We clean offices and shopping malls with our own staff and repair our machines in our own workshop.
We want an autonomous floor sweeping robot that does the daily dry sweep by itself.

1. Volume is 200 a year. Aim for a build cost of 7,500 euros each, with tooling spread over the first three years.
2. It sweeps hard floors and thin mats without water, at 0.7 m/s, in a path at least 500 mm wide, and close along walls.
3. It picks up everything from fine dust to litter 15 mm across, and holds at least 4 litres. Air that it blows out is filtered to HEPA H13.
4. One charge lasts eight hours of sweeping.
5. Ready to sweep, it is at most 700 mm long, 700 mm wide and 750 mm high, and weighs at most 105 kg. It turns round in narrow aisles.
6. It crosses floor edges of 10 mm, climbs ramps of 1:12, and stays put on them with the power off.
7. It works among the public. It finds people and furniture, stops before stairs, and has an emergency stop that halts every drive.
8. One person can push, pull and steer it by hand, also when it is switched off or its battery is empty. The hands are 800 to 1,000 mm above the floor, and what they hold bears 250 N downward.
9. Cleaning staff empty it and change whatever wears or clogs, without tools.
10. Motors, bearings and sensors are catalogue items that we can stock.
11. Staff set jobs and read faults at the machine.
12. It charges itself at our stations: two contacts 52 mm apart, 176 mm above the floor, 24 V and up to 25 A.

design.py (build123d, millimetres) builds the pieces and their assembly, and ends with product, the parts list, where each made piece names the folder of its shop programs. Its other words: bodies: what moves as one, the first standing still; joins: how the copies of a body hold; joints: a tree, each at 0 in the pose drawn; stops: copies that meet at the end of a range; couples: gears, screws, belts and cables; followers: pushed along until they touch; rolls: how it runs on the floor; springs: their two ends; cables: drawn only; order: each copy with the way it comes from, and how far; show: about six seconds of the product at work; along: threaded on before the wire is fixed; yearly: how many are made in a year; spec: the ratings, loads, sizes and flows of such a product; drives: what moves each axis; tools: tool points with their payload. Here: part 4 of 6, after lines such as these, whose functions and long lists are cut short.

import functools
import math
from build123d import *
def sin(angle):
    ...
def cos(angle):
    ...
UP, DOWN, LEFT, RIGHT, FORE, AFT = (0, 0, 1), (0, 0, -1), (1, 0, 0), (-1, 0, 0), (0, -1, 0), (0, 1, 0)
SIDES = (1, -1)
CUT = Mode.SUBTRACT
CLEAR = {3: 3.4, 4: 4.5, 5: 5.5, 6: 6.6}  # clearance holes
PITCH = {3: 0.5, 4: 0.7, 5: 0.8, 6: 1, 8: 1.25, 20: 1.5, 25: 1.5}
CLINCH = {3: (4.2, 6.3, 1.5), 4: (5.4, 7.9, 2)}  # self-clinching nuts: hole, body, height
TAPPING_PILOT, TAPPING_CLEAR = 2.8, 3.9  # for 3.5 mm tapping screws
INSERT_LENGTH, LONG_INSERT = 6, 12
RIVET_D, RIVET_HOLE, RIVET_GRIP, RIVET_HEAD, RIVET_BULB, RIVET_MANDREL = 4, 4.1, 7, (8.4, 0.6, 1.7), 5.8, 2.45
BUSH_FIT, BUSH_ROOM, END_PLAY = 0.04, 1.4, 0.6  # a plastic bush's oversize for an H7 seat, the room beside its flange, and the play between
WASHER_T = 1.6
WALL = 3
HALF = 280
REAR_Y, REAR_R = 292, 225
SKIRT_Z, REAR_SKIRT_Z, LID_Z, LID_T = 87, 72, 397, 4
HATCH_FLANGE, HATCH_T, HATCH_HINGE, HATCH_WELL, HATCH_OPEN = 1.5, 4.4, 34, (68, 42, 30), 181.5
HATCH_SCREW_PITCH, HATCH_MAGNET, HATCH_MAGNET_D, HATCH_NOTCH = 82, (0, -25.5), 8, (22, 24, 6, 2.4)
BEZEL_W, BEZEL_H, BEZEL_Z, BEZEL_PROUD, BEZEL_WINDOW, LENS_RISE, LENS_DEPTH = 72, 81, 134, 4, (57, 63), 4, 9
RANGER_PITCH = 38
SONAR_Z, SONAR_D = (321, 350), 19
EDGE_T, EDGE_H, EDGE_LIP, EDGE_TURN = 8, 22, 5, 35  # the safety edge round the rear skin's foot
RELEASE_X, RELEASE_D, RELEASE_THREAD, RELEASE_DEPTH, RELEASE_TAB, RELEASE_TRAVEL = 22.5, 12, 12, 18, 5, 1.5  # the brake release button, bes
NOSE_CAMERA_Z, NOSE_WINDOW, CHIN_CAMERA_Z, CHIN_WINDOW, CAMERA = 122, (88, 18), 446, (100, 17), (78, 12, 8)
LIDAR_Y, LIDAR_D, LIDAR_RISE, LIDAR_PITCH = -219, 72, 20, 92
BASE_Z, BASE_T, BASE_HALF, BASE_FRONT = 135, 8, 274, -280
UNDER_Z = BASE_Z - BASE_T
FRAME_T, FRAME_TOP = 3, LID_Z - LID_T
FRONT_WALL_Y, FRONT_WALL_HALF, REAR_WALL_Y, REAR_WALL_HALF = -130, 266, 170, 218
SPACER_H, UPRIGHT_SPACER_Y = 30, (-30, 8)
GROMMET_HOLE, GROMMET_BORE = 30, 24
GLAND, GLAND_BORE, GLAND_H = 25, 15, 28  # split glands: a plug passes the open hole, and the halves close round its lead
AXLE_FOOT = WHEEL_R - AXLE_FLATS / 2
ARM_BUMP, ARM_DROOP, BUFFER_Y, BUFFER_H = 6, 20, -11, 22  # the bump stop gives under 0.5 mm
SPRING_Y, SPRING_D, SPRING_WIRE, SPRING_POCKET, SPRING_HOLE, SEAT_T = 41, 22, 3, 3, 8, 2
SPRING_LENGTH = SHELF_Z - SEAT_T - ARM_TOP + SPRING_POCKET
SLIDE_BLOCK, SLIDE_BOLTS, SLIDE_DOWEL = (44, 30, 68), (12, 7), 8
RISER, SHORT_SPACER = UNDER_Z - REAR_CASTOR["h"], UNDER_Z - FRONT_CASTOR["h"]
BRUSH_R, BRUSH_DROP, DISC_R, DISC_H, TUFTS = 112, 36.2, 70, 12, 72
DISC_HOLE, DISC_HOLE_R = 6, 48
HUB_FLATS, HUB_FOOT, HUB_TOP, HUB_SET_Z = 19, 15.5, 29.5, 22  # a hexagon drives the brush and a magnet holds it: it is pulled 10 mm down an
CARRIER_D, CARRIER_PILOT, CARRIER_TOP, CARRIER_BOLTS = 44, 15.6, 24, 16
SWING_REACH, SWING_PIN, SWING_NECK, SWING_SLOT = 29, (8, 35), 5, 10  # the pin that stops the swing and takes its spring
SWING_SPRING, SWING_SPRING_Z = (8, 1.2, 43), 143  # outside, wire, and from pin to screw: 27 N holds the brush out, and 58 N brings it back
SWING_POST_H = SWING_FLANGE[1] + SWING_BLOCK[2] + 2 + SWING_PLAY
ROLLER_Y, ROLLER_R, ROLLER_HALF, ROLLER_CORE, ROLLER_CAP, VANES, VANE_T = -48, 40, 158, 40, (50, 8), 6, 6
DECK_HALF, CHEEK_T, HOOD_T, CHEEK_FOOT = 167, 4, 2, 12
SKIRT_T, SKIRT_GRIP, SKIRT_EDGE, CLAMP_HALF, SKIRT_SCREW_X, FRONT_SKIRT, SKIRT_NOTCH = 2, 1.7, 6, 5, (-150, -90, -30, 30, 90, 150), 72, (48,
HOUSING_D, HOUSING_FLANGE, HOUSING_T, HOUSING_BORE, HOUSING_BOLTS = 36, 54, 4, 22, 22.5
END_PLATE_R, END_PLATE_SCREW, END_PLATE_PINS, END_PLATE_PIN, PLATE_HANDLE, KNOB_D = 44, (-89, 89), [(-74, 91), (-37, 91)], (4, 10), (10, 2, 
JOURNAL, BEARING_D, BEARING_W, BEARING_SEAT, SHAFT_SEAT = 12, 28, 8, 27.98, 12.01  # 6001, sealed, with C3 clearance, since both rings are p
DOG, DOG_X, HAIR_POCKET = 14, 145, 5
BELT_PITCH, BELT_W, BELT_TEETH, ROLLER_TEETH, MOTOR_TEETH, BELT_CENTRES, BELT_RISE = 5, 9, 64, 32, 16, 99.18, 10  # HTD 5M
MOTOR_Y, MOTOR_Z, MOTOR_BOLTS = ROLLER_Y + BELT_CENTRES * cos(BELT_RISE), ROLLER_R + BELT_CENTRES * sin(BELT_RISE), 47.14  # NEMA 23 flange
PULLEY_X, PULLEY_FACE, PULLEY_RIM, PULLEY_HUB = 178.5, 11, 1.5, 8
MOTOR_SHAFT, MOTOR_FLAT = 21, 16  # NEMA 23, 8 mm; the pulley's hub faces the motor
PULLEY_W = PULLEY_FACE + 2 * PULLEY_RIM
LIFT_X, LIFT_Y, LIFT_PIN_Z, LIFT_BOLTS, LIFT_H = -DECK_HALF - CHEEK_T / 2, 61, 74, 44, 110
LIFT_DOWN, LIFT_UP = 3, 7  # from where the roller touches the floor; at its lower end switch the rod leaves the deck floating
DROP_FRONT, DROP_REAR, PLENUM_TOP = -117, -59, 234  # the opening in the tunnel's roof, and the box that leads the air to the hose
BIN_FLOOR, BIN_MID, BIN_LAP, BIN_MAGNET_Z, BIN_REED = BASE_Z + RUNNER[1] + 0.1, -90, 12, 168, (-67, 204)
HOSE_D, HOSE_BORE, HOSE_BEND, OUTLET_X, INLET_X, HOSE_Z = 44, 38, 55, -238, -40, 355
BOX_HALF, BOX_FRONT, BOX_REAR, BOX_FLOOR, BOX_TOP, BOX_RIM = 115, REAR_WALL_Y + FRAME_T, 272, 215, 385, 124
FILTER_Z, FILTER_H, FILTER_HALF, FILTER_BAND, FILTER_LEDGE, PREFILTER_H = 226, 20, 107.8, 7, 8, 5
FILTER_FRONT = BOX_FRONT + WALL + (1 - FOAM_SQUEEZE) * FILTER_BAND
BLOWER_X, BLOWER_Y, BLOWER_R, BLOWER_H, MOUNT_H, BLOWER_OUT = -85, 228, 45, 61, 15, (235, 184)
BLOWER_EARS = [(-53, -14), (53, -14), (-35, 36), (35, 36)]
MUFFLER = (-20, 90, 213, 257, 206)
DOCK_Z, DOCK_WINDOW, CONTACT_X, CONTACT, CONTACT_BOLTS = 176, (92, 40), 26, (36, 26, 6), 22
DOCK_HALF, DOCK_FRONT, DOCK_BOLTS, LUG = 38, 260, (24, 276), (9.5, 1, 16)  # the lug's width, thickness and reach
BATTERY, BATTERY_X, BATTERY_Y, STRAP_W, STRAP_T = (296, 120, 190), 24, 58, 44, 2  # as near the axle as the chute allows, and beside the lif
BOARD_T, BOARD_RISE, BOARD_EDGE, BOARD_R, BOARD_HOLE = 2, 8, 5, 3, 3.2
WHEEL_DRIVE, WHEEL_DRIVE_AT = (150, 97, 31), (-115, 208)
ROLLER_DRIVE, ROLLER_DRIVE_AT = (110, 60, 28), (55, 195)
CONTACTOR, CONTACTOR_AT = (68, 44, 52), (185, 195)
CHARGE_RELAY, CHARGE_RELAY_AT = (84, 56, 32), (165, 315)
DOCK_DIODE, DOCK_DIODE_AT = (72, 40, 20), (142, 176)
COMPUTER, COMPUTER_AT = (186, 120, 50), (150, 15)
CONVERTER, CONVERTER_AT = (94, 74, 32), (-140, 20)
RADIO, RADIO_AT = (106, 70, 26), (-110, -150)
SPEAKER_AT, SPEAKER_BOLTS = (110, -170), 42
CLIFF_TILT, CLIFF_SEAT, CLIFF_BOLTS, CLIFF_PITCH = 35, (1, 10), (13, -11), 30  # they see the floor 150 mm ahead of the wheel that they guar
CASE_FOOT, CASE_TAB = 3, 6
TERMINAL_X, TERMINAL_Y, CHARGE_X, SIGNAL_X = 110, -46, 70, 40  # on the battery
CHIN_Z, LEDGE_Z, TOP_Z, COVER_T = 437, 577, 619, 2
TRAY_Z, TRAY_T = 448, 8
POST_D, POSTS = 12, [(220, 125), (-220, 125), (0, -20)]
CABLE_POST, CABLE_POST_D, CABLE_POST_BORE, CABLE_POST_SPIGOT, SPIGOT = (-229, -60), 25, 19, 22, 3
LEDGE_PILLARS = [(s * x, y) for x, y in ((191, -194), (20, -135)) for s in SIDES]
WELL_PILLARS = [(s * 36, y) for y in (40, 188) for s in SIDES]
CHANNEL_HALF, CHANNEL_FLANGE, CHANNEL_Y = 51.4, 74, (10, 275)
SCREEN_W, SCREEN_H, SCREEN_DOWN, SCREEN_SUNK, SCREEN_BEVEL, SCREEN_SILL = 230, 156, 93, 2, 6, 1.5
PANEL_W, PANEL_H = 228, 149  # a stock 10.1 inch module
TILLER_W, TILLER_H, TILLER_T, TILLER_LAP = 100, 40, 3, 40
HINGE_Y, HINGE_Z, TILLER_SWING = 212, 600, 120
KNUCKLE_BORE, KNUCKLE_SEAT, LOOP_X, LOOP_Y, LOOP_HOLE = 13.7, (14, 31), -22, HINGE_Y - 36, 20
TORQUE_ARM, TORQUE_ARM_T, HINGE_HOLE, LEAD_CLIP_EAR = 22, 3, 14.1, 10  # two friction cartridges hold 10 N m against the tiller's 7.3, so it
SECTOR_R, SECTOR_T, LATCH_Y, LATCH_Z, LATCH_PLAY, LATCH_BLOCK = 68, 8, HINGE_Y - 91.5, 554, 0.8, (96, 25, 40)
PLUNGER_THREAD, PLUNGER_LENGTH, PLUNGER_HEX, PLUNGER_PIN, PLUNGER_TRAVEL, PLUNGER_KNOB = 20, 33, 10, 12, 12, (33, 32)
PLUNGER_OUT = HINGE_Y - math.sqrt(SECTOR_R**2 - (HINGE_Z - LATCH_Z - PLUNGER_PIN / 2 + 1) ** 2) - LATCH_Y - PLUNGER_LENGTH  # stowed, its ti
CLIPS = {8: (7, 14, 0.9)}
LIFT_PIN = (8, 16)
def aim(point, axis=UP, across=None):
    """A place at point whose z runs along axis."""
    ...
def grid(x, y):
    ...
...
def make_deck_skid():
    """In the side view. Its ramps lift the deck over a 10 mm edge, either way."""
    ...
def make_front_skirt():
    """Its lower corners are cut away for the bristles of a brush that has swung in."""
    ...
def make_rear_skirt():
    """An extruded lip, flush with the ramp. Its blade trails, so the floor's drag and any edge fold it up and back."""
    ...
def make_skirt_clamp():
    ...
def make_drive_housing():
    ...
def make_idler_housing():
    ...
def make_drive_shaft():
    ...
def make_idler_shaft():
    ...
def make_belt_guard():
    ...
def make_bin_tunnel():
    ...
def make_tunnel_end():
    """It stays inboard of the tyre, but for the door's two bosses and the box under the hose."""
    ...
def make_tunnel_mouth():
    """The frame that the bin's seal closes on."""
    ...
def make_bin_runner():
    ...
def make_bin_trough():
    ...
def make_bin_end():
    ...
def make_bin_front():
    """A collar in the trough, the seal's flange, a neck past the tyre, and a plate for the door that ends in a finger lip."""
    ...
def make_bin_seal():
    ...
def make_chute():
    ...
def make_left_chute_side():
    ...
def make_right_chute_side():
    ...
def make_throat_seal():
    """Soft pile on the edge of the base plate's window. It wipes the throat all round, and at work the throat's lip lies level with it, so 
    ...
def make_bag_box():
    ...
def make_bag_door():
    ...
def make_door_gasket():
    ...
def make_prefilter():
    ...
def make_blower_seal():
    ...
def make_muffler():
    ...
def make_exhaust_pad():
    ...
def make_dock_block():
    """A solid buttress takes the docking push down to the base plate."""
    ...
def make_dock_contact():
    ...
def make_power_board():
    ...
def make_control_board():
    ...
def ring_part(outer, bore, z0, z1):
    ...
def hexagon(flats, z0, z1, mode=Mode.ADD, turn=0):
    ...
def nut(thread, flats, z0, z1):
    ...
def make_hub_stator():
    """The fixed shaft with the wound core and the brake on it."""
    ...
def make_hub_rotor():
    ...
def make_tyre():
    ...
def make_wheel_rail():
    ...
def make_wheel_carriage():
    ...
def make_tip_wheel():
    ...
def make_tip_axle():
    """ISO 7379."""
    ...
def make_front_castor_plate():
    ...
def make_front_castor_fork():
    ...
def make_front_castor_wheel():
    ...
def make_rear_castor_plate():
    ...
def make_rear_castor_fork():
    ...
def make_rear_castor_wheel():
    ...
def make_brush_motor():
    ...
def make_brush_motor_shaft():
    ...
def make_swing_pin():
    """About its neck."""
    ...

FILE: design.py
def make_swing_spring():
    """About the pin's neck."""
    with BuildPart() as spring:
        d, wire, span = SWING_SPRING
        first, last = (d - SWING_NECK) / 2 - wire, span - (d - 4) / 2 + wire
        for across, mode in ((d, Mode.ADD), (d - 2 * wire, CUT)):
            rod([aim((0, 0, 0), LEFT)], across, first + d / 2 + 1, last - d / 2 - 1, mode)
        for x, way in ((first, 1), (last, -1)):  # the hooks
            with BuildPart():
                for across, mode in ((d, Mode.ADD), (d - 2 * wire, CUT)):
                    rod([(x, 0, 0)], across, -wire / 2, wire / 2, mode)
                block(x, x + way * d, -d, d, -wire, wire, CUT)
                block(x, x + way * (d / 2 + 2), way * (d / 2 - wire + 0.1), way * (d / 2 - 0.1), -wire / 2, wire / 2)
    return spring.part


def make_brush_disc():
    with BuildPart() as disc:
        with BuildSketch(Plane.XZ) as section:
            Polygon((8, DISC_H), (DISC_R - 12, DISC_H), (DISC_R - 2, DISC_H - 3), (DISC_R, 0), (30, 0), (24, DISC_H - 5), (8, DISC_H - 5), align=None)
            fillet(section.vertices().sort_by_distance((DISC_R - 2, DISC_H - 3, 0))[0], 4)
        revolve(axis=Axis.Z)
        drill([(x, y, DISC_H) for x, y in ring(CARRIER_BOLTS, 3, -90)], TAPPING_CLEAR, 5)
        drill([(x, y, DISC_H) for x, y in ring(DISC_HOLE_R, 3, -120)], DISC_HOLE, DISC_H)
    return disc.part


def make_bristles():
    """A cone of tufts that part toward their tips."""
    with BuildPart() as bristles:
        for z, crest, valley in ((0, DISC_R - 0.5, DISC_R - 2), (-BRUSH_DROP, BRUSH_R, BRUSH_R - 7)):
            with BuildSketch(Plane.XY.offset(z)):
                Polygon(*[p for pair in zip(ring(crest, TUFTS), ring(valley, TUFTS, 180 / TUFTS)) for p in pair], align=None)
        loft(ruled=True)
        spin([(0, 0), (DISC_R - 12, 0), (BRUSH_R - 10, -BRUSH_DROP), (0, -BRUSH_DROP)], CUT)
    return bristles.part


def make_roller_core():
    with BuildPart() as core:
        rod([(0, 0, 0)], ROLLER_CORE, -ROLLER_HALF, ROLLER_HALF)
        for s in SIDES:
            rod([(0, 0, 0)], ROLLER_CAP[0], s * (ROLLER_HALF - ROLLER_CAP[1]), s * ROLLER_HALF)
            rod([(0, 0, 0)], HOUSING_D + 8, s * (ROLLER_HALF - HAIR_POCKET), s * ROLLER_HALF, CUT)  # hair pocket round the bearing
            hexagon(DOG + 0.2, s * (DOG_X - 0.4), s * ROLLER_HALF, CUT)
            rod([(0, 0, 0)], DOG + 5, s * (ROLLER_HALF - HAIR_POCKET), s * (ROLLER_HALF - HAIR_POCKET - 2.5), CUT, 45)  # leads the dog in
    return core.part


def make_roller_sleeve():
    """Soft vanes; the pockets between them carry litter of up to 18 mm past the ramp."""
    with BuildPart() as sleeve:
        with BuildSketch():
            Circle(ROLLER_CORE / 2 + 1.5)
            with PolarLocations(ROLLER_R / 2, VANES):
                SlotOverall(ROLLER_R, VANE_T)
            Circle(ROLLER_CORE / 2, mode=CUT)
        extrude(amount=ROLLER_HALF, both=True)
        for s in SIDES:
            rod([(0, 0, 0)], ROLLER_CAP[0], s * (ROLLER_HALF - ROLLER_CAP[1]), s * ROLLER_HALF, CUT)
    return sleeve.part


def make_roller_motor():
    with BuildPart() as motor:
        window([(0, 0, 0)], 57, 57, 5, -9, 0, Mode.ADD)
        rod([(0, 0, 0)], 56, -75, -9)
        rod([(0, 0, 0)], 38.1, 0, 1.6)
        rod([(0, 0, 0)], 8.1, -70, 1.6, CUT)
        rod([(0, 0, 0)], 27, -60, -14, CUT)
        drill([(x, y, 0) for x, y in grid(MOTOR_BOLTS, MOTOR_BOLTS)], 4, 9)
    return motor.part


def make_roller_motor_rotor():
    with BuildPart() as rotor:
        rod([(0, 0, 0)], 8, -69.8, MOTOR_SHAFT)
        rod([(0, 0, 0)], 26, -59.8, -14.2)
        block(3.5, 5, -4, 4, MOTOR_SHAFT - MOTOR_FLAT, MOTOR_SHAFT, CUT)
    return rotor.part


def pulley(teeth, bore):
    """HTD 5M."""
    with BuildPart() as piece:
        tip, width = teeth * BELT_PITCH / (2 * math.pi) - 0.57, PULLEY_W
        with BuildSketch():
            Circle(tip)
            with PolarLocations(tip, teeth):
                SlotOverall(4.4, 3.2, mode=CUT)
        extrude(amount=width)
        rod([(0, 0, 0), (0, 0, width - PULLEY_RIM)], 2 * tip + 4, 0, PULLEY_RIM)
        rod([(0, 0, 0)], bore + 10, width, width + PULLEY_HUB)
        rod([(0, 0, 0)], bore, 0, width + PULLEY_HUB, CUT)
        rod([aim((0, 0, width + PULLEY_HUB / 2), LEFT)], 4, 0, bore + 5, CUT)
    return piece.part


def make_roller_pulley():
    return pulley(ROLLER_TEETH, 12)


def make_motor_pulley():
    return pulley(MOTOR_TEETH, 8)


def make_belt():
    with BuildPart() as belt:
        for off, mode in ((1.17, Mode.ADD), (-0.57, CUT)):
            big, small = [n * BELT_PITCH / (2 * math.pi) + off for n in (ROLLER_TEETH, MOTOR_TEETH)]
            lean = math.degrees(math.asin((big - small) / BELT_CENTRES))
            with BuildSketch():
                Circle(big)
                with Locations((BELT_CENTRES, 0)):
                    Circle(small)
                Polygon(*[(x + r * sin(lean), s * r * cos(lean)) for x, r, s in ((0, big, -1), (BELT_CENTRES, small, -1), (BELT_CENTRES, small, 1), (0, big, 1))], align=None)
            extrude(amount=BELT_W / 2, both=True, mode=mode)
    return belt.part


def make_lift_actuator():
    with BuildPart() as case:
        window([(0, 0, 0)], 34, LIFT_BOLTS + 12, 5, BASE_Z, BASE_Z + 4, Mode.ADD)
        rod([(0, 0, 0)], 34, BASE_Z, BASE_Z + LIFT_H)
        rod([(0, 0, 0)], 12.1, BASE_Z, BASE_Z + 55 + LIFT_UP, CUT)
        rod([(0, 0, 0)], 24, BASE_Z, BASE_Z + LIFT_UP, CUT)
        drill([(0, j * LIFT_BOLTS / 2, BASE_Z + 4) for j in SIDES], CLEAR[4], 4)
    return case.part


def make_lift_rod():
    with BuildPart() as ram:
        half = LIFT_PIN[1] / 2
        block(-half, half, -half, half, LIFT_PIN_Z - half, BASE_Z - 1)
        rod([(0, 0, 0)], 12, BASE_Z - 1, BASE_Z + 55)
        block(-CHEEK_T / 2 - 0.6, CHEEK_T / 2 + 0.6, -half, half, 0, UNDER_Z, CUT)
        rod([aim((0, 0, LIFT_PIN_Z), LEFT)], LIFT_PIN[0], -half, half, CUT)
    return ram.part


def make_blower():
    with BuildPart() as case:
        rod([(0, 0, 0)], 2 * BLOWER_R, 0, BLOWER_H)
        for x, y in BLOWER_EARS:
            window([Pos(x * 0.85, y * 0.85, 0) * Rot(0, 0, math.degrees(math.atan2(y, x)))], 30, 14, 7, 0, 4, Mode.ADD)
        outlet = [aim((0, BLOWER_OUT[0] - BLOWER_Y, BLOWER_OUT[1] - BASE_Z - MOUNT_H), LEFT)]
        rod(outlet, 32, 30, MUFFLER[0] - BLOWER_X + 3)
        rod([(0, 0, 0)], 2 * BLOWER_R - 5, 19, BLOWER_H - 2.5, CUT)
        rod(outlet, 28, 30, 80, CUT)
        drill([(0, 0, BLOWER_H)], 36, 3)
        drill([(0, 0, 19)], 6.1, 15)
        drill([(x, y, 4) for x, y in BLOWER_EARS], CLEAR[4], 4)
    return case.part


def make_impeller():
    with BuildPart() as impeller:
        spin([(0, 4.2), (3, 4.2), (3, 22), (36, 22), (36, 24), (8, 30), (4, 42), (0, 42)])
        with BuildSketch(Plane.XY.offset(23)):
            with PolarLocations(23, 9):
                Rectangle(24, 1.2, rotation=35)
        extrude(amount=24)
    return impeller.part


def make_hose():
    with BuildPart() as hose:
        with BuildLine() as way:
            FilletPolyline((OUTLET_X, BIN_MID, PLENUM_TOP), (OUTLET_X, BIN_MID, HOSE_Z), (INLET_X, BIN_MID, HOSE_Z), (INLET_X, REAR_WALL_Y - 2, HOSE_Z), radius=HOSE_BEND)
        with BuildSketch(Plane(way.line @ 0, z_dir=UP)):
            Circle(HOSE_D / 2)
            Circle(HOSE_BORE / 2, mode=CUT)
        sweep()
    return hose.part


def make_hose_clip():
    with BuildPart() as clip:
        rod([(0, 0, 0)], HOSE_D + 1.4, 0, 9)
        rod([aim((HOSE_D / 2 + 4, 0, 4.5), AFT)], 8, -9, 9)
        rod([(0, 0, 0)], HOSE_D, 0, 9, CUT)
    return clip.part


def make_filter():
    with BuildPart() as element:
        block(-FILTER_HALF, FILTER_HALF, FILTER_FRONT, BOX_REAR, FILTER_Z, FILTER_Z + FILTER_H)
        for k in range(-12, 13):  # pleats
            z = FILTER_Z + (2 if k % 2 else 0)
            block(8 * k - 3, 8 * k + 3, FILTER_FRONT + 7, BOX_REAR - 7, z, z + FILTER_H - 2, CUT)
    return element.part


def make_filter_band():
    """Seals the filter to three walls of the box; the door's gasket takes the fourth side."""
    with BuildPart() as band:
        for grow, mode in ((FILTER_BAND, Mode.ADD), (0, CUT)):
            block(-FILTER_HALF - grow, FILTER_HALF + grow, FILTER_FRONT - grow, BOX_REAR, FILTER_Z, FILTER_Z + FILTER_H, mode)
    return band.part


def make_dust_bag():
    with BuildPart() as bag:
        foot, front = FILTER_Z + FILTER_H + PREFILTER_H, BOX_FRONT + WALL + 2.2
        middle = [aim((0, front, (foot + BOX_TOP - 5) / 2), AFT)]
        for t, mode in ((0, Mode.ADD), (1, CUT)):
            window(middle, 2 * (BOX_HALF - 5 - t), BOX_TOP - 5 - foot - 2 * t, 12 - t, t, BOX_REAR + 2 - front - t, mode)
        drill([aim((INLET_X, front, HOSE_Z), FORE)], HOSE_BORE, 2)
    return bag.part


def make_battery():
    with BuildPart() as pack:
        w, length, h = BATTERY
        window([(0, 0, 0)], w, length, 6, 0, h, Mode.ADD)
        rod([(s * TERMINAL_X, TERMINAL_Y, h) for s in SIDES], 16, 0, 10)
        window([(x, TERMINAL_Y, h) for x in (CHARGE_X, SIGNAL_X)], 22, 12, 2, 0, 8, Mode.ADD)  # charging and CAN sockets
    return pack.part


def unit_case(size, fins=0):
    """A cased unit on a foot with two screw tabs, with a row of sockets along each long side."""
    with BuildPart() as case:
        w, length, h = size
        body = w - 4 * CASE_TAB
        window([(0, 0, 0)], w, length - 12, 3, 0, CASE_FOOT, Mode.ADD)
        window([(0, 0, 0)], body, length - 12, 2, 0, h, Mode.ADD)
        window([(k * body / 4, 0, 0) for k in (-1, 0, 1)], body / 5, length, 1, h / 2 - 5, h / 2 + 5, Mode.ADD)
        for k in range(fins):
            x = body * ((k + 1) / (fins + 1) - 0.5)
            block(x - 3, x + 3, -length, length, h - 7, h, CUT)
        drill([(x, y, CASE_FOOT) for x, y in case_bolts(size)], CLEAR[3], CASE_FOOT)
    return case.part


def make_wheel_drive():
    return unit_case(WHEEL_DRIVE, 10)


def make_roller_drive():
    return unit_case(ROLLER_DRIVE, 7)


def make_contactor():
    return unit_case(CONTACTOR)


def make_charge_relay():
    return unit_case(CHARGE_RELAY)


def make_dock_diode():
    return unit_case(DOCK_DIODE, 4)


def make_computer():
    return unit_case(COMPUTER, 15)


def make_converter():
    return unit_case(CONVERTER, 6)


def make_radio():
    return unit_case(RADIO)


def make_speaker():
    with BuildPart() as speaker:
        window([(0, 0, 0)], 52, 52, 5, 0, 3, Mode.ADD)
        spin([(0, 3), (24, 3), (15, 16), (20, 16), (20, 32), (0, 32)])
        spin([(0, 0), (22, 0), (6, 10), (0, 10)], CUT)
        drill([(x, y, 3) for x, y in grid(SPEAKER_BOLTS, SPEAKER_BOLTS)], CLEAR[3], 3)
    return speaker.part


def make_lidar():
    with BuildPart() as lidar:
        rod([(0, 0, 0)], LIDAR_D, -24, LID_T + LIDAR_RISE)
        fillet(lidar.edges().filter_by(GeomType.CIRCLE), 1.5)
        window([(0, 0, 0)], LIDAR_PITCH + 14, LIDAR_D + 6, 20, -6, 0, Mode.ADD)
        drill([(s * LIDAR_PITCH / 2, 0, 0) for s in SIDES], 4, 6)
    return lidar.part


def make_camera():
    with BuildPart() as camera:
        w, h, depth = CAMERA
        window([(0, 0, 0)], w, h, h / 2, -1.2 - depth, -1.2, Mode.ADD)
        drill([(x, 0, -1.2) for x in (-30, -12, -3, 18)], 7, 0.8)  # lenses and projector
    return camera.part


def make_ranger():
    with BuildPart() as ranger:
        seat = -LENS_DEPTH - 2
        window([(0, LENS_RISE, seat)], RANGER_PITCH + 8, 22, 3, -3, 0, Mode.ADD)
        window([(0, LENS_RISE, seat)], 16, 14, 1, -9, 3, Mode.ADD)
        drill([(0, LENS_RISE + 1, seat + 3)], 4, 1)
        drill([(s * RANGER_PITCH / 2, LENS_RISE, seat) for s in SIDES], 2.5, 3)
    return ranger.part


def make_sonar():
    with BuildPart() as sonar:
        spin([(0, -18), (SONAR_D / 2 - 0.5, -18), (SONAR_D / 2 - 0.05, -15), (SONAR_D / 2 - 0.05, 0), (11, 0), (11, 0.8), (10, 1.6), (8.2, 1.6), (8.2, 1), (7.6, 1), (7.6, 1.6), (0, 1.6)])
    return sonar.part


def make_safety_edge():
    with BuildPart() as edge:
        foot, top, (x, y) = REAR_SKIRT_Z - EDGE_LIP, REAR_SKIRT_Z + EDGE_H, REAR_CORNER
        extrude(Pos(0, 0, foot) * stern(HALF + EDGE_T, REAR_Y + EDGE_T, REAR_R + EDGE_T, 0), top - foot, dir=UP)
        fillet(edge.edges().filter_by(Plane.XY).filter_by(lambda e: e.center().Y > 1), EDGE_T - 2)
        for inset, z in ((0, REAR_SKIRT_Z), (WALL, foot)):
            extrude(Pos(0, 0, z) * stern(HALF - inset, REAR_Y - inset, REAR_R - inset, 0), top - z, dir=UP, mode=CUT)
        with BuildSketch():
            far = (x + 2 * REAR_R * sin(EDGE_TURN), y + 2 * REAR_R * cos(EDGE_TURN))
            Polygon((-x, y), (x, y), far, (-far[0], far[1]), align=None)
        extrude(amount=top, mode=Mode.INTERSECT)
    return edge.part


def make_cliff_sensor():
    with BuildPart() as sensor:
        window([(0, 0, 0)], 38, 14, 3, 0, CASE_FOOT, Mode.ADD)
        window([(0, 0, 0)], 22, 14, 1, 0, 12, Mode.ADD)
        drill([(s * 5, 0, 12) for s in SIDES], 6, 1)
        drill([(s * CLIFF_PITCH / 2, 0, CASE_FOOT) for s in SIDES], 2.5, CASE_FOOT)
    return sensor.part


def make_dock_sensor():
    with BuildPart() as sensor:
        rod([(0, 0, 0)], 10, -13, -1)
    return sensor.part


def make_reed_switch():
    with BuildPart() as switch:
        rod([(0, 0, 0)], 8, -12, 0)
    return switch.part


def make_screen():
    with BuildPart() as screen:
        window([(0, 0, 0)], SCREEN_W, SCREEN_H, 3, -1.5, 0, Mode.ADD)
        window([(0, 0, 0)], PANEL_W, PANEL_H, 2, -9, 0, Mode.ADD)
    return screen.part


def make_hinge_barrel():
    """Its knurl bites into the knuckle."""
    with BuildPart() as barrel:
        r, length = KNUCKLE_SEAT[0] / 2 + 0.02, KNUCKLE_SEAT[1] - 1
        spin([(5, 0), (5, -length), (r - 0.6, -length), (r, 1 - length), (r, 0)])
    return barrel.part


def make_hinge_shaft():
    with BuildPart() as shaft:
        wall = CHANNEL_HALF + FRAME_T - TILLER_W / 2
        rod([(0, 0, 0)], 9.96, 2 - KNUCKLE_SEAT[1], wall)
        rod([(0, 0, 0)], HINGE_HOLE - 0.05, 0.2, wall)
        window([(TORQUE_ARM / 2 - 1, 0, wall)], TORQUE_ARM + 16, 18, 9, 0, TORQUE_ARM_T, Mode.ADD)
        rod([(TORQUE_ARM, 0, wall)], CLEAR[4], 0, TORQUE_ARM_T, CUT)
    return shaft.part


def make_latch_body():
    with BuildPart() as body:
        rod([(0, 0, 0)], PLUNGER_THREAD, -PLUNGER_LENGTH, 0)
        chamfer(body.edges().group_by(Axis.Z)[0], 0.6 * PITCH[PLUNGER_THREAD])
        hexagon(22, 0, PLUNGER_HEX)
        rod([(0, 0, 0)], PLUNGER_PIN + 0.06, -PLUNGER_LENGTH, PLUNGER_HEX, CUT)
    return body.part


def make_latch_pin():
    """With the pin right out."""
    low, r, h = PLUNGER_HEX + 0.3, PLUNGER_KNOB[0] / 2, PLUNGER_KNOB[1]
    with BuildPart() as pin:
        rod([(0, 0, 0)], PLUNGER_PIN, -PLUNGER_LENGTH - PLUNGER_TRAVEL, low + 1)
        chamfer(pin.edges().group_by(Axis.Z)[0], 0.08 * PLUNGER_PIN)
        with BuildSketch(Plane.XZ):
            with BuildLine():
                neck = Spline((0.62 * r, low), (0.94 * r, low + 0.55 * h), tangents=((-0.1, 1), (1, 0.9)))
                rim = ThreePointArc(neck @ 1, (r, low + 0.65 * h), (0.93 * r, low + 0.76 * h))
                crown = Spline(rim @ 1, (0, low + h), tangents=((-0.6, 0.5), (-1, 0)))
                Polyline(crown @ 1, (0, low), neck @ 0)
            make_face()
        revolve(axis=Axis.Z)
    return pin.part


def make_stop_button():
    with BuildPart() as body:
        spin([(0, -13), (11, -13), (11, 0), (15, 0), (15, 3), (13, 4), (13, 12), (9.2, 12), (9.2, 3), (0, 3)])
        window([(0, 0, 0)], 15, 15, 2, -47, -13, Mode.ADD)  # contact blocks
    return body.part


def make_stop_head():
    with BuildPart() as head:
        spin([(0, 8), (9.1, 8), (9.1, 17.5), (13.2, 17.5), (13.2, 9.5), (14.5, 9.5), (16, 24), (20, 26), (20, 29), (18, 31), (0, 32)])  # its tapered skirt hides the collar
    return head.part


def make_stop_nut():
    return ring_part(29, 22, -COVER_T - 6, -COVER_T)


def make_service_socket():
    """GX20, with its screwed cap on."""
    with BuildPart() as socket:
        spin([(0, -14), (10, -14), (10, 0), (12, 0), (12, 3), (10, 3), (10, 10), (11.5, 10), (11.5, 18), (10, 20), (5, 20), (5, 25), (0, 25)])
    return socket.part


def make_panel_nut():
    return nut(20, 23, -2.5, 0)


def make_key_switch():
    with BuildPart() as switch:
        spin([(0, -26), (6, -26), (6, 0), (7.5, 0), (7.5, 2), (6, 3.5), (4, 3.5), (4, 8), (0, 8)])
        window([aim((0, 0, 13), AFT)], 11, 14, 4, -1, 1, Mode.ADD)  # the key
    return switch.part


def make_key_nut():
    return nut(12, 14, -WALL - 2.5, -WALL)


def make_breaker():
    with BuildPart() as breaker:
        spin([(0, -34), (10, -34), (10, 0), (13, 0), (13, 4), (6, 4), (6, 14), (0, 14)])
    return breaker.part


def make_release_switch():
    with BuildPart() as body:
        rod([(0, 0, 0)], RELEASE_D + 2, 0, 1.5)
        chamfer(body.edges().sort_by(Axis.Z)[-1], 0.8)
        rod([(0, 0, 0)], RELEASE_D, -RELEASE_THREAD, 0)
        rod([(0, 0, 0)], RELEASE_D - 2, -RELEASE_DEPTH, 0)
        window([(s * 2.5, 0, -RELEASE_DEPTH) for s in SIDES], 0.5, 2.2, 0, -RELEASE_TAB, 0, Mode.ADD)
        rod([aim((0, 0, 2 - RELEASE_DEPTH - RELEASE_TAB), LEFT)], 1.2, -3, 3, CUT)
        drill([(0, 0, 1.5)], 9.2, 2.6 + RELEASE_TRAVEL)
    return body.part


def make_release_button():
    with BuildPart() as button:
        rod([(0, 0, 0)], 9, -1, 1.8)
        fillet(button.edges().sort_by(Axis.Z)[-1], 0.25)
    return button.part


def make_release_nut():
    with BuildPart() as piece:
        hexagon(14, -5, -2)
        rod([(0, 0, 0)], RELEASE_D + 0.08, -5, -2, CUT)
    return piece.part


def make_hole_plug():
    with BuildPart() as plug:
        r = RELEASE_D / 2
        spin([(0, -5), (r - 0.5, -5), (r + 0.6, -2.5), (r + 0.1, -2.5), (r + 0.1, 0), (r + 1.5, 0), (r + 1, 1.5), (0, 1.5)])
    return plug.part


def make_charge_socket():
    with BuildPart() as socket:
        spin([(0, -24), (10, -24), (10, 0), (13, 0), (13, 3), (10, 3), (10, 12), (8.5, 12), (8.5, 2), (0, 2)])
        rod([(x, y, 2) for x, y in ring(4.5, 3)], 2.5, 0, 8)
    return socket.part


# ---------------------------------------------------------------- standard parts

HEADS = {"ISO7380": {3: (5.7, 1.65), 4: (7.6, 2.2), 6: (10.5, 3.3)}, "ISO4762": {5: (8.5, 5), 6: (10, 6)}, "TAPPING": {2.2: (4.2, 1.8), 3.5: (6.6, 2.9)}}
KNOBS = {"KNOB": (KNOB_D, 2, 11), "DIN464": (16, 6, 9.5)}  # across the head, and the heights of its neck and top


@functools.cache
def make_screw(name):
    kind, size = name.split()
    d, length = map(float, size.lstrip("M").split("x"))
    with BuildPart() as screw:
        rod([(0, 0, 0)], d, -length, 0)
        top = 0
        if kind == "ISO4017":
            hexagon(10, 0, 4)
            return screw.part
        if kind == "ROD":
            return screw.part
        if kind in KNOBS:
            across, neck, top = KNOBS[kind]
            rod([(0, 0, 0)], 2 * d, 0, neck)
            rod([(0, 0, 0)], across, neck, top)
            chamfer(screw.edges().filter_by(GeomType.CIRCLE).group_by(SortBy.RADIUS)[-1], 0.4)
            return screw.part
        if kind in HEADS:
            across, top = HEADS[kind][d]
            rod([(0, 0, 0)], across, 0, top)
            fillet(screw.edges().group_by(Axis.Z)[-1], top * (0.1 if kind == "ISO4762" else 0.8))
        hexagon(d / 2, top - d / 3, top, CUT)
    return screw.part


def make_clinch_nut(thread):
    hole, body, h = CLINCH[thread]
    with BuildPart() as piece:
        spin([(thread / 2, -0.9), (hole / 2, -0.9), (hole / 2, 0), (body / 2, 0), (body / 2, h), (thread / 2, h)])
    return piece.part


def make_blind_rivet():
    """As set."""
    bore, back = RIVET_MANDREL / 2, -RIVET_GRIP
    head, rim, crown = RIVET_HEAD
    with BuildPart() as body:
        with BuildSketch(Plane.XZ):
            with BuildLine():
                Polyline((head / 2, rim), (head / 2, 0), (RIVET_D / 2, 0), (RIVET_D / 2, back))
                Spline((RIVET_D / 2, back), (RIVET_BULB / 2, back - 0.4 * RIVET_D), (0.54 * RIVET_D, back - RIVET_D), tangents=((1, 0), (-0.2, -1)))
                Polyline((0.54 * RIVET_D, back - RIVET_D), (bore, back - RIVET_D), (bore, crown))
                ThreePointArc((bore, crown), (0.32 * head, rim + 0.72 * (crown - rim)), (head / 2, rim))
            make_face()
        revolve(axis=Axis.Z)
    return body.part


def make_rivet_mandrel():
    with BuildPart() as mandrel:
        tail = -RIVET_GRIP - RIVET_D
        rod([(0, 0, 0)], RIVET_MANDREL, tail, 0.3 * RIVET_HEAD[2])  # broken off inside the head
        rod([(0, 0, 0)], 0.92 * RIVET_D, tail - 0.4 * RIVET_D, tail)
        fillet(mandrel.edges().group_by(Axis.Z)[0], 0.25 * RIVET_D)
    return mandrel.part


def make_insert(thread, length=INSERT_LENGTH):
    return ring_part(thread + 1, thread, -length, 0)


def make_clip(shaft):
    groove, outside, t = CLIPS[shaft]
    with BuildPart() as clip:
        add(ring_part(outside, groove, 0, t))
        block(0, outside, -0.42 * groove, 0.42 * groove, 0, t, CUT)
    return clip.part


def make_bush(bore, length, flange):
    with BuildPart() as bush:
        spin([(bore / 2, 1), (bore / 2, 1 - length), (bore / 2 + 0.7, 1 - length), (bore / 2 + 1 + BUSH_FIT / 2, 1.8 - length), (bore / 2 + 1 + BUSH_FIT / 2, 0), (flange / 2, 0), (flange / 2, 1)])
    return bush.part


def make_inner_ring():
    return ring_part(17.1, JOURNAL, 0, BEARING_W)


def make_outer_ring():
    return ring_part(BEARING_D, 17.3, 0, BEARING_W)


def make_spacer(length):
    return ring_part(12, 6.4, 0, length)


def make_standoff():
    with BuildPart() as standoff:
        hexagon(5.5, 0, BOARD_RISE, turn=30)
        rod([(0, 0, 0)], 3, -6, 0)
        drill([(0, 0, BOARD_RISE)], 3, 6)
    return standoff.part


def make_grommet():
    with BuildPart() as grommet:
        bore, seat, rim = GROMMET_BORE / 2, GROMMET_HOLE / 2, GROMMET_HOLE / 2 + 3.5
        spin([(bore, 2.2), (bore, -FRAME_T - 3), (seat - 1, -FRAME_T - 3), (seat + 1, -FRAME_T), (seat, -FRAME_T), (seat, 0), (rim, 0), (rim, 2.2)])
    return grommet.part


def make_loop_grommet():
    with BuildPart() as grommet:
        bore, seat = LOOP_HOLE / 2 - 2, LOOP_HOLE / 2
        spin([(bore, 2), (bore, -TILLER_T - 2), (seat - 0.5, -TILLER_T - 2), (seat + 0.8, -TILLER_T), (seat, -TILLER_T), (seat, 0), (seat + 2.5, 0), (seat + 2.5, 2)])
    return grommet.part


def make_gland():
    with BuildPart() as gland:
        spin([(0, -BASE_T), (GLAND / 2, -BASE_T), (GLAND / 2, 8), (15, 8), (15, GLAND_H - 6), (11, GLAND_H), (0, GLAND_H)])
        hexagon(29, 0, 5)
        rod([(0, 0, 0)], GLAND_BORE, -BASE_T, GLAND_H, CUT)
    return gland.part


def make_lead_clip():
    with BuildPart() as clip:
        loop = [aim((LEAD_CLIP_EAR, 0, 3.3), AFT)]
        block(-5, LEAD_CLIP_EAR, -5, 5, 0, 1.6)
        rod(loop, 6.6, -5, 5)
        rod(loop, 5, -5, 5, CUT)
        drill([(0, 0, 1.6)], CLEAR[4], 1.6)
    return clip.part


def make_lug():
    with BuildPart() as lug:
        w, t, reach = LUG
        rod([(0, 0, 0)], w, 0, t)
        block(-2.5, 2.5, 0, reach - 6, 0, t)
        rod([aim((0, reach, 3), FORE)], 6, 0, 8)
        rod([aim((0, reach, 3), FORE)], 3.8, 0, 8, CUT)
        drill([(0, 0, t)], 4.3, t)
    return lug.part


def make_buffer():
    with BuildPart() as buffer:
        rod([(0, 0, 0)], 20, 0, BUFFER_H)
        rod([(0, 0, 0)], 6, -BASE_T, 0)
    return buffer.part


def make_blower_mount():
    with BuildPart() as mount:
        rod([(0, 0, 0)], 15, 0, MOUNT_H)
        rod([(0, 0, 0)], 4, -10, 0)
        drill([(0, 0, MOUNT_H)], 4, 5)
    return mount.part


def make_washer():
    return ring_part(18, 6.4, 0, WASHER_T)


def make_lock_nut():
    return nut(6, 10, 0, 7)


def make_disc(d, z0, z1):
    """A magnet, a dowel or a rubber foot."""
    with BuildPart() as disc:
        rod([(0, 0, 0)], d, z0, z1)
    return disc.part

# ---------------------------------------------------------------- assembly

# Screws that thread into metal are bought with a locking patch; thumb screws and those of the terminals go without.
SCREWS = {
    "Black screw M3x8": ("ISO7380 M3x8", SHELL_SCREWS + SKIN_SCREWS + BIN_DOOR_SCREWS + FIXED_DOOR_SCREWS + HATCH_SCREWS + HOLDER_SCREWS + SKIRT_SCREWS + SPEAKER_SCREWS + TRAY_CASE_SCREWS),
    "Screw M3x6": ("ISO7380 M3x6", BOARD_SCREWS + BOX_SCREWS + TUNNEL_SCREWS + WALL_CASE_SCREWS + RELAY_SCREWS),
    "Screw M3x10": ("ISO7380 M3x10", SKID_SCREWS),
    "Screw M4x6": ("ISO7380 M4x6", TERMINAL_SCREWS + HINGE_SCREWS),
    "Screw M4x8": ("ISO7380 M4x8", COVER_WELL_SCREWS + HOUSING_SCREWS + GUARD_SCREWS + BLOWER_SCREWS + CHUTE_SCREWS + LEAD_CLIP_SCREWS),
    "Screw M4x10": ("ISO7380 M4x10", LID_BLOCK_SCREWS + LID_FRAME_SCREWS + LIDAR_SCREWS + COVER_BLOCK_SCREWS + LEDGE_SCREWS + WELL_SCREWS + LATCH_SCREWS + MOTOR_SCREWS + LIFT_SCREWS + MUFFLER_SCREWS),
    "Screw M4x12": ("ISO7380 M4x12", GEARBOX_SCREWS + CONTACT_SCREWS),
    "Screw M4x16": ("ISO7380 M4x16", FRONT_FOOT_SCREWS + REAR_FOOT_SCREWS + TRAY_SCREWS + PILLAR_SCREWS + ANCHOR_SCREWS),
    "Screw M4x25": ("ISO7380 M4x25", BAR_SCREWS),
    "Screw M5x20": ("ISO4762 M5x20", RAIL_SCREWS),
    "Screw M5x30": ("ISO4762 M5x30", PIVOT_SCREWS),
    "Screw M5x35": ("ISO4762 M5x35", CARRIAGE_SCREWS),
    "Screw M6x8": ("ISO7380 M6x8", STRAP_SCREWS),
    "Screw M6x10": ("ISO7380 M6x10", FRONT_WALL_SCREWS + REAR_WALL_SCREWS),
    "Screw M6x12": ("ISO7380 M6x12", POST_FOOT_SCREWS + REAR_CASTOR_SCREWS),
    "Button screw M6x20": ("ISO7380 M6x20", RISER_SCREWS + POST_HEAD_SCREWS + SLIDE_SCREWS + TIP_SCREWS + DOCK_SCREWS),
    "Screw M6x30": ("ISO7380 M6x30", FRONT_CASTOR_SCREWS + BATTERY_STOP_SCREWS),
    "Screw M6x20": ("ISO4762 M6x20", AXLE_SCREWS),
    "Screw M6x35": ("ISO4762 M6x35", SWING_SCREWS),
    "Screw M6x40": ("ISO4762 M6x40", UPRIGHT_SCREWS),
    "Droop bolt": ("ISO4017 M6x130", DROOP_BOLTS),
    "Relief bolt": ("ROD M6x90", RELIEF_BOLTS),
    "Thumb screw M5x70": ("KNOB M5x70", END_PLATE_SCREWS),
    "Thumb screw M4x12": ("DIN464 M4x12", BAG_DOOR_SCREWS),
    "Set screw M4x6": ("ISO4026 M4x6", HUB_SET_SCREWS),
    "Set screw M4x5": ("ISO4026 M4x5", PULLEY_SET_SCREWS),
    "Tapping screw 3.5x13": ("TAPPING 3.5x13", TUNNEL_END_SCREWS + MOUTH_SCREWS + FACE_SCREWS + HEAD_SCREWS + BRUSH_SCREWS),
    "Tapping screw 3.5x16": ("TAPPING 3.5x16", CHIN_SCREWS),
    "Tapping screw 2.2x9.5": ("TAPPING 2.2x9.5", RANGER_SCREWS + CLIFF_SCREWS),
}


def placed(name):
    size, places = SCREWS[name]
    return [p * make_screw(size) for p in places]


if __name__ == "__main__":
    assembly = Compound(children=[
        Pos() * make_base_plate(),  # Base plate-1
        Pos() * make_front_bulkhead(),  # Front bulkhead-1
        Pos() * make_rear_bulkhead(),  # Rear bulkhead-1
        Pos() * make_left_upright(),  # Left upright-1
        Pos() * make_right_upright(),  # Right upright-1
        *[p * Pos(0, 0, -FRAME_T - SPACER_H) * make_spacer(SPACER_H) for p in UPRIGHT_SCREWS],  # Upright spacer
        *[p * make_grommet() for p in GROMMETS],  # Grommet
        *[p * make_gland() for p in GLANDS],  # Cable gland
        Pos() * make_front_shell(),  # Front shell-1
        Pos() * make_rear_skin(),  # Rear skin-1
        *[p * make_side_door() for p in SIDE_DOORS],  # Side door
        *[p * make_short_block() for p in SHORT_BLOCKS],  # Short block
        *[p * make_long_block() for p in LONG_BLOCKS],  # Long block
        *[p * make_corner_bezel() for p in BEZELS],  # Corner bezel
        *[p * make_ranger() for p in BEZELS],  # Ranger
        Pos() * make_nose_bezel(),  # Nose bezel-1
        Pos() * make_chin_bezel(),  # Chin bezel-1
        *[p * make_camera() for p in (NOSE_CAMERA, CHIN_CAMERA)],  # Depth camera
        *[p * make_sonar() for p in SONARS + REAR_SONARS],  # Sonar
        Pos() * make_safety_edge(),  # Safety edge-1
        *[p * make_hatch_box() for p in HATCHES],  # Hatch box
        *[p * make_hatch_flap() for p in HATCHES],  # Hatch flap
        *[p * make_disc(2, 0, 16) for p in HATCH_PINS],  # Hatch pin
        *[p * make_disc(HATCH_MAGNET_D, 0, HATCH_FLANGE) for p in HATCH_MAGNETS],  # Hatch magnet
        HATCH_FITTINGS[0] * make_charge_socket(),  # Charge socket-1
        HATCH_FITTINGS[1] * make_breaker(),  # Breaker-1
        RELEASE * make_release_button(),  # Release button-1
        RELEASE * make_release_switch(),  # Release switch-1
        RELEASE * Pos(0, 0, -0.5) * make_release_nut(),  # Release nut-1
        HATCH_FITTINGS[0] * Pos(RELEASE_X, 0) * make_hole_plug(),  # Hole plug-1
        *[p * make_panel_nut() for p in (*[h * Pos(0, 0, -2.5) for h in HATCH_FITTINGS], SOCKET * Pos(0, 0, -COVER_T))],  # Panel nut
        CAP * make_flank_cap(),  # Flank cap-1
        Pos() * make_lid(),  # Lid-1
        Pos(0, LIDAR_Y, FRAME_TOP) * make_lidar(),  # Lidar-1
        *[Pos(*p, LID_Z) * make_tier_post() for p in POSTS],  # Tier post
        Pos(*CABLE_POST, LID_Z) * make_cable_post(),  # Cable post-1
        Pos() * make_tray(),  # Tray-1
        *[Pos(*p, TRAY_Z) * make_pillar() for p in LEDGE_PILLARS + WELL_PILLARS],  # Pillar
        Pos() * make_upper_front_shell(),  # Upper front shell-1
        Pos() * make_chin_rib(),  # Chin rib-1
        Pos() * make_upper_rear_skin(),  # Upper rear skin-1
        Pos() * make_ledge(),  # Ledge-1
        Pos() * make_top_cover(),  # Top cover-1
        STOP * make_stop_button(),  # Stop button-1
        STOP * make_stop_head(),  # Stop head-1
        STOP * make_stop_nut(),  # Stop nut-1
        SOCKET * make_service_socket(),  # Service socket-1
        KEY * make_key_switch(),  # Key switch-1
        KEY * make_key_nut(),  # Key nut-1
        Pos() * make_tiller_well(),  # Tiller well-1
        *[p * make_disc(10, -3, 0) for p in RESTS],  # Tiller rest
        TILLER_STOP * make_tiller_stop(),  # Tiller stop-1
        Pos() * make_latch_block(),  # Latch block-1
        LEAD_CLIP * make_lead_clip(),  # Lead clip-1
        LATCH * make_latch_body(),  # Latch body-1
        LATCH * Pos(0, 0, PLUNGER_TRAVEL - PLUNGER_OUT) * make_latch_pin(),  # Latch pin-1
        *[p * make_disc(12, 0, 3) for p in REED_MAGNETS],  # Reed magnet
        *[p * make_reed_switch() for p in REEDS],  # Reed switch
        *[p * make_hinge_shaft() for p in HINGES],  # Hinge shaft
        *[p * make_hinge_barrel() for p in HINGES],  # Hinge barrel
        TILLER_AXIS * make_tiller_knuckle(),  # Tiller knuckle-1
        Pos() * make_tiller_tube(),  # Tiller tube-1
        aim((-SECTOR_T / 2, HINGE_Y, HINGE_Z), LEFT) * make_tiller_sector(),  # Tiller sector-1
        LOOP * make_loop_grommet(),  # Loop grommet-1
        Pos() * make_tiller_head(),  # Tiller head-1
        *[p * make_blind_rivet() for p in TILLER_RIVETS],  # Blind rivet
        *[p * make_rivet_mandrel() for p in TILLER_RIVETS],  # Rivet mandrel
        Pos() * make_face_back(),  # Face back-1
        Pos() * make_face_housing(),  # Face housing-1
        Location(FACE) * Pos(0, -SCREEN_DOWN, -SCREEN_SUNK) * make_screen(),  # Screen-1
        Pos() * make_handlebar(),  # Handlebar-1
        *[p * make_grip() for p in GRIPS],  # Grip
        *[p * make_slide_block() for p in SLIDE_BLOCKS],  # Slide block
        *[p * make_disc(SLIDE_DOWEL, 0, 2 * BASE_T) for p in SLIDE_DOWELS],  # Slide dowel
        *[p * make_wheel_carriage() for p in CARRIAGES],  # Wheel carriage
        *[p * make_wheel_rail() for p in RAILS],  # Wheel rail
        *[p * make_wheel_arm() for p in ARMS],  # Wheel arm
        *[p * Pos(0, 0, AXLE_FOOT) * make_axle_cap() for p in ARMS],  # Axle cap
        *[p * make_spring() for p in SPRINGS],  # Wheel spring
        *[p * Pos(0, 0, SPRING_LENGTH + SEAT_T) * make_spring_seat() for p in SPRINGS],  # Spring seat
        *[p * make_tip_post() for p in TIP_POSTS],  # Tip post
        *[p * make_tip_wheel() for p in TIP_AXLES],  # Tip wheel
        *[p * make_tip_axle() for p in TIP_AXLES],  # Tip axle
        *[p * make_buffer() for p in BUFFERS],  # Buffer
        *[p * make_washer() for p in DROOP_WASHERS],  # Droop washer
        *[p * Pos(0, 0, WASHER_T) * make_lock_nut() for p in DROOP_WASHERS],  # Droop nut
        *[p * make_hub_stator() for p in STATORS],  # Hub stator
        *[p * make_hub_rotor() for p in WHEELS],  # Hub rotor
        *[p * make_tyre() for p in WHEELS],  # Tyre
        *[p * make_wheel_cover() for p in WHEELS],  # Wheel cover
        CASTORS[0] * make_front_castor_plate(),  # Front castor plate-1
        CASTORS[0] * make_front_castor_fork(),  # Front castor fork-1
        CASTORS[0] * make_front_castor_wheel(),  # Front castor wheel-1
        *[p * make_spacer(SHORT_SPACER) for p in SHORT_SPACERS],  # Short spacer
        *[p * make_castor_riser() for p in CASTORS[1:]],  # Castor riser
        *[p * make_rear_castor_plate() for p in CASTORS[1:]],  # Rear castor plate
        *[p * make_rear_castor_fork() for p in CASTORS[1:]],  # Rear castor fork
        *[p * make_rear_castor_wheel() for p in CASTORS[1:]],  # Rear castor wheel
        *[p * make_pivot_block() for p in PIVOT_BLOCKS],  # Pivot block
        *[p * make_swing_block() for p in SWING_BLOCKS],  # Swing block
        *[p * make_swing_post() for p in SWING_POSTS],  # Swing post
        *[p * Pos(0, 0, SWING_POST_H) * make_washer() for p in SWING_POSTS],  # Swing washer
        *[p * make_swing_pin() for p in SWING_PINS],  # Swing pin
        *[p * make_swing_spring() for p in SWING_PINS],  # Swing spring
        *[Pos(p.position.X, p.position.Y, BASE_Z + FRAME_T) * nut(4, 7, 0, 3.2) for p in ANCHOR_SCREWS],  # Anchor nut
        *[p * make_brush_pin() for p in BRUSH_PINS],  # Brush pin
        BRUSH_ARMS[0] * make_left_brush_arm(),  # Left brush arm-1
        BRUSH_ARMS[1] * make_right_brush_arm(),  # Right brush arm-1
        *[p * make_brush_guard() for p in BRUSHES],  # Brush guard
        *[p * make_brush_motor() for p in GEARBOXES],  # Brush motor
        *[p * make_brush_motor_shaft() for p in BRUSHES],  # Brush motor shaft
        *[p * make_brush_hub() for p in BRUSHES],  # Brush hub
        *[p * make_brush_carrier() for p in BRUSHES],  # Brush carrier
        *[p * Pos(0, 0, HUB_FOOT - 3) * make_disc(12, 0, 3) for p in BRUSHES],  # Brush magnet
        *[p * make_brush_disc() for p in BRUSHES],  # Brush disc
        *[p * make_bristles() for p in BRUSHES],  # Bristles
        *[p * make_deck_pin() for p in DECK_PINS],  # Deck pin
        Pos() * make_deck_hood(),  # Deck hood-1
        Pos() * make_deck_wall(),  # Deck wall-1
        Pos() * make_drive_cheek(),  # Drive cheek-1
        Pos() * make_idler_cheek(),  # Idler cheek-1
        Pos() * make_end_plate(),  # End plate-1
        HANDLE * make_plate_handle(),  # Plate handle-1
        *[p * make_deck_skid() for p in SKIDS],  # Deck skid
        *[p * make_disc(END_PLATE_PIN[0], 0, END_PLATE_PIN[1]) for p in END_PLATE_DOWELS],  # Plate dowel
        Pos() * make_relief_tab(),  # Relief tab-1
        RELIEF * make_relief_spring(),  # Relief spring-1
        *[p * nut(6, 10, 0, 5.2) for p in behind(RELIEF_BOLTS, BASE_T - 0.5)],  # Relief nut

        SKIRTS[0] * make_front_skirt(),  # Front skirt-1
        SKIRTS[1] * make_rear_skirt(),  # Rear skirt-1
        *[p * Pos(0, 0, SKIRT_GRIP) * make_skirt_clamp() for p in SKIRTS],  # Skirt clamp
        *[p * make_disc(3, 0, 10) for p in LIP_STUDS],  # Lip stud
        *[p * nut(3, 5.5, 0, 4) for p in LIP_NUTS],  # Lip nut
        HOUSINGS[0] * make_drive_housing(),  # Drive housing-1
        HOUSINGS[1] * make_idler_housing(),  # Idler housing-1
        HOUSINGS[0] * make_drive_shaft(),  # Drive shaft-1
        HOUSINGS[1] * make_idler_shaft(),  # Idler shaft-1
        *[p * make_inner_ring() for p in BEARINGS],  # Bearing inner ring
        *[p * make_outer_ring() for p in BEARINGS],  # Bearing outer ring
        ROLLER * make_roller_core(),  # Roller core-1
        ROLLER * make_roller_sleeve(),  # Roller sleeve-1
        ROLLER_MOTOR * make_roller_motor(),  # Roller motor-1
        ROLLER_MOTOR * make_roller_motor_rotor(),  # Roller motor rotor-1
        PULLEYS[0] * make_roller_pulley(),  # Roller pulley-1
        PULLEYS[1] * make_motor_pulley(),  # Motor pulley-1
        BELT * make_belt(),  # Belt-1
        Pos() * make_belt_guard(),  # Belt guard-1
        LIFT * make_lift_actuator(),  # Lift actuator-1
        LIFT * make_lift_rod(),  # Lift rod-1
        LIFT_PINS[0] * make_lift_pin(),  # Lift pin-1
        THROAT * make_throat_seal(),  # Throat seal-1
        Pos() * make_chute(),  # Chute-1
        Pos() * make_left_chute_side(),  # Left chute side-1
        Pos() * make_right_chute_side(),  # Right chute side-1
        Pos() * make_bin_tunnel(),  # Bin tunnel-1
        Pos() * make_tunnel_end(),  # Tunnel end-1
        Pos() * make_tunnel_mouth(),  # Tunnel mouth-1
        *[p * make_bin_runner() for p in RUNNERS],  # Bin runner
        Pos() * make_bin_trough(),  # Bin trough-1
        Pos() * make_bin_end(),  # Bin end-1
        Pos() * make_bin_front(),  # Bin front-1
        Pos() * make_bin_seal(),  # Bin seal-1
        *[p * make_disc(12, 0, 3) for p in BIN_MAGNETS],  # Bin magnet
        Pos() * make_hose(),  # Hose-1
        *[p * make_hose_clip() for p in HOSE_CLIPS],  # Hose clip
        Pos() * make_bag_box(),  # Bag box-1
        Pos() * make_filter(),  # HEPA filter-1
        Pos() * make_filter_band(),  # Filter seal-1
        Pos() * make_prefilter(),  # Prefilter-1
        Pos() * make_dust_bag(),  # Dust bag-1
        Pos() * make_door_gasket(),  # Door gasket-1
        Pos() * make_bag_door(),  # Bag door-1
        *[BLOWER * Pos(x, y, -MOUNT_H) * make_blower_mount() for x, y in BLOWER_EARS],  # Blower mount
        BLOWER * make_blower(),  # Blower-1
        BLOWER * make_impeller(),  # Impeller-1
        BLOWER * Pos(0, 0, BLOWER_H) * make_blower_seal(),  # Blower seal-1
        Pos() * make_muffler(),  # Muffler-1
        Pos() * make_exhaust_pad(),  # Exhaust pad-1
        Pos() * make_dock_block(),  # Dock block-1
        *[p * make_dock_contact() for p in CONTACTS],  # Dock contact
        *[p * make_lug() for p in LUGS],  # Lug
        aim((0, REAR_Y, DOCK_Z), AFT) * make_dock_sensor(),  # Dock sensor-1
        *[p * make_cliff_holder() for p in CLIFF_HOLDERS],  # Cliff holder
        *[p * make_cliff_sensor() for p in CLIFFS],  # Cliff sensor
        PACK * make_battery(),  # Battery-1
        Pos() * make_battery_strap(),  # Battery strap-1
        *[p * make_battery_pad() for p in BATTERY_PADS],  # Battery pad
        CASES[0] * make_wheel_drive(),  # Wheel drive-1
        CASES[1] * make_roller_drive(),  # Roller drive-1
        CASES[2] * make_contactor(),  # Contactor-1
        CASES[3] * make_computer(),  # Computer-1
        CASES[4] * make_converter(),  # Converter-1
        CASES[5] * make_radio(),  # Radio-1
        CASES[6] * make_charge_relay(),  # Charge relay-1
        CASES[7] * make_dock_diode(),  # Dock diode-1
        Pos(*SPEAKER_AT, TRAY_Z) * make_speaker(),  # Speaker-1
        *[p * make_standoff() for p in STANDOFFS],  # Standoff
        BOARDS[0] * make_power_board(),  # Power board-1
        BOARDS[1] * make_control_board(),  # Control board-1
        *[p * make_bush(12, 12, 20) for p in SWING_BUSHES],  # Bush 12
        *[p * make_bush(8, 10, 15) for p in BLOCK_BUSHES],  # Bush 8
        *[p * make_clip(8) for p in BRUSH_CLIPS + DECK_CLIPS + LIFT_CLIPS],  # Clip 7
        *[p * make_clinch_nut(3) for p in SKIRT_NUTS],  # Clinch nut M3
        *[p * make_clinch_nut(4) for p in LID_NUTS + WELL_NUTS],  # Clinch nut M4
        *[p * make_insert(3) for p in DOOR_INSERTS],  # Insert M3
        *[p * make_insert(4) for p in BOX_INSERTS],  # Insert M4
        *[p * make_insert(6, LONG_INSERT) for p in DOCK_INSERTS],  # Insert M6
        *placed("Black screw M3x8"),  # Black screw M3x8
        *placed("Screw M3x6"),  # Screw M3x6
        *placed("Screw M3x10"),  # Screw M3x10
        *placed("Screw M4x6"),  # Screw M4x6
        *placed("Screw M4x8"),  # Screw M4x8
        *placed("Screw M4x10"),  # Screw M4x10
        *placed("Screw M4x12"),  # Screw M4x12
        *placed("Screw M4x16"),  # Screw M4x16
        *placed("Screw M4x25"),  # Screw M4x25
        *placed("Screw M5x20"),  # Screw M5x20
        *placed("Screw M5x30"),  # Screw M5x30
        *placed("Screw M5x35"),  # Screw M5x35
        *placed("Screw M6x8"),  # Screw M6x8
        *placed("Screw M6x10"),  # Screw M6x10
        *placed("Screw M6x12"),  # Screw M6x12
        *placed("Button screw M6x20"),  # Button screw M6x20
        *placed("Screw M6x20"),  # Screw M6x20
        *placed("Screw M6x30"),  # Screw M6x30
        *placed("Screw M6x35"),  # Screw M6x35
        *placed("Screw M6x40"),  # Screw M6x40
        *placed("Droop bolt"),  # Droop bolt
        *placed("Relief bolt"),  # Relief bolt
        *placed("Thumb screw M5x70"),  # Thumb screw M5x70
        *placed("Thumb screw M4x12"),  # Thumb screw M4x12
        *placed("Set screw M4x6"),  # Set screw M4x6
        *placed("Set screw M4x5"),  # Set screw M4x5
        *placed("Tapping screw 3.5x13"),  # Tapping screw 3.5x13
        *placed("Tapping screw 3.5x16"),  # Tapping screw 3.5x16
        *placed("Tapping screw 2.2x9.5"),  # Tapping screw 2.2x9.5
    ])


# ---------------------------------------------------------------- product

def one(*names):
    return [f"{name}-1" for name in names]


def some(name, *numbers):
    return [f"{name}-{n}" for n in numbers]


def screws(places):
    """The names of the screws that stand at these places."""
    return [f"{name}-{k + 1}" for name, (_, all_places) in SCREWS.items() for k, p in enumerate(all_places) if any(p is q for q in places)]


def xyz(v):
    return [round(c, 4) + 0 for c in tuple(Vector(v))]


def spot(place, x=0, y=0, z=0):
    return xyz((place * Pos(x, y, z)).position)


def axis_of(place, sign=1):
    return xyz(Plane(place).z_dir * sign)


def made(material, finish, *names):
    return {name: {"folder": name.lower().replace(" ", "_"), "material": material, "finish": finish} for name in names}


def bought(what, material, finish, grams, *threads, **more):
    return {"bought": what, "material": material, "finish": finish, "grams": grams, **({"threads": list(threads)} if threads else {}), **more}


def thread(male, d, start, end, pitch=None):
    return {"male": male, "d": d, "pitch": pitch or PITCH[d], "from": xyz(start), "to": xyz(end)}


def put(copies, way=None, travel=120):
    return {"put": copies, **({"from": xyz(way), "travel": travel} if way else {})}


def along(copies, *moves):
    return {"put": copies, "path": [xyz(m) for m in moves]}


def group(name, *steps):
    return {"group": name, "steps": [s for step in steps for s in (step if isinstance(step, list) else [step])]}


def each_way(names, places, travel=30, sign=1):
    """One step for each direction that these copies come from."""
    ways = {}
    for name, place in zip(names, places):
        ways.setdefault(tuple(axis_of(place, sign)), []).append(name)
    return [put(copies, way, travel) for way, copies in ways.items()]


def screw_in(places, travel=45):
    return each_way([screws([p])[0] for p in places], places, travel)


def hinge(name, on, moves, at, axis, **more):
    return {"name": name, "type": "hinge", "on": on, "moves": moves, "at": xyz(at), "axis": xyz(axis), **more}


def cable(d, *way, finish="black rubber"):
    """way: points on the frame, or (body, point)."""
    bodies, points = zip(*[(p[0], Vector(p[1])) if isinstance(p[0], str) else ("frame", Vector(p)) for p in way])
    legs = [(b - a).normalized() for a, b in zip(points, points[1:])]
    headings = [legs[0], *[(a + b).normalized() for a, b in zip(legs, legs[1:])], legs[-1]]
    return {"d": d, "finish": finish, "through": [[body, xyz(p), xyz(h)] for body, p, h in zip(bodies, points, headings)]}


HUB_MOTOR = "hub servo motor 6 inch, 24 V 200 W brushless, 8 N m, with 4096-line encoder and spring-applied 8 N m brake 24 V 25 W, IP65"
BRUSH_MOTOR = "worm gear motor 24 V 15 W, 100 rpm, 0.65 N m, shaft 8 mm"
SIDE_BRUSH = "side brush 224 mm, tufted nylon bristles, three-hole hub"
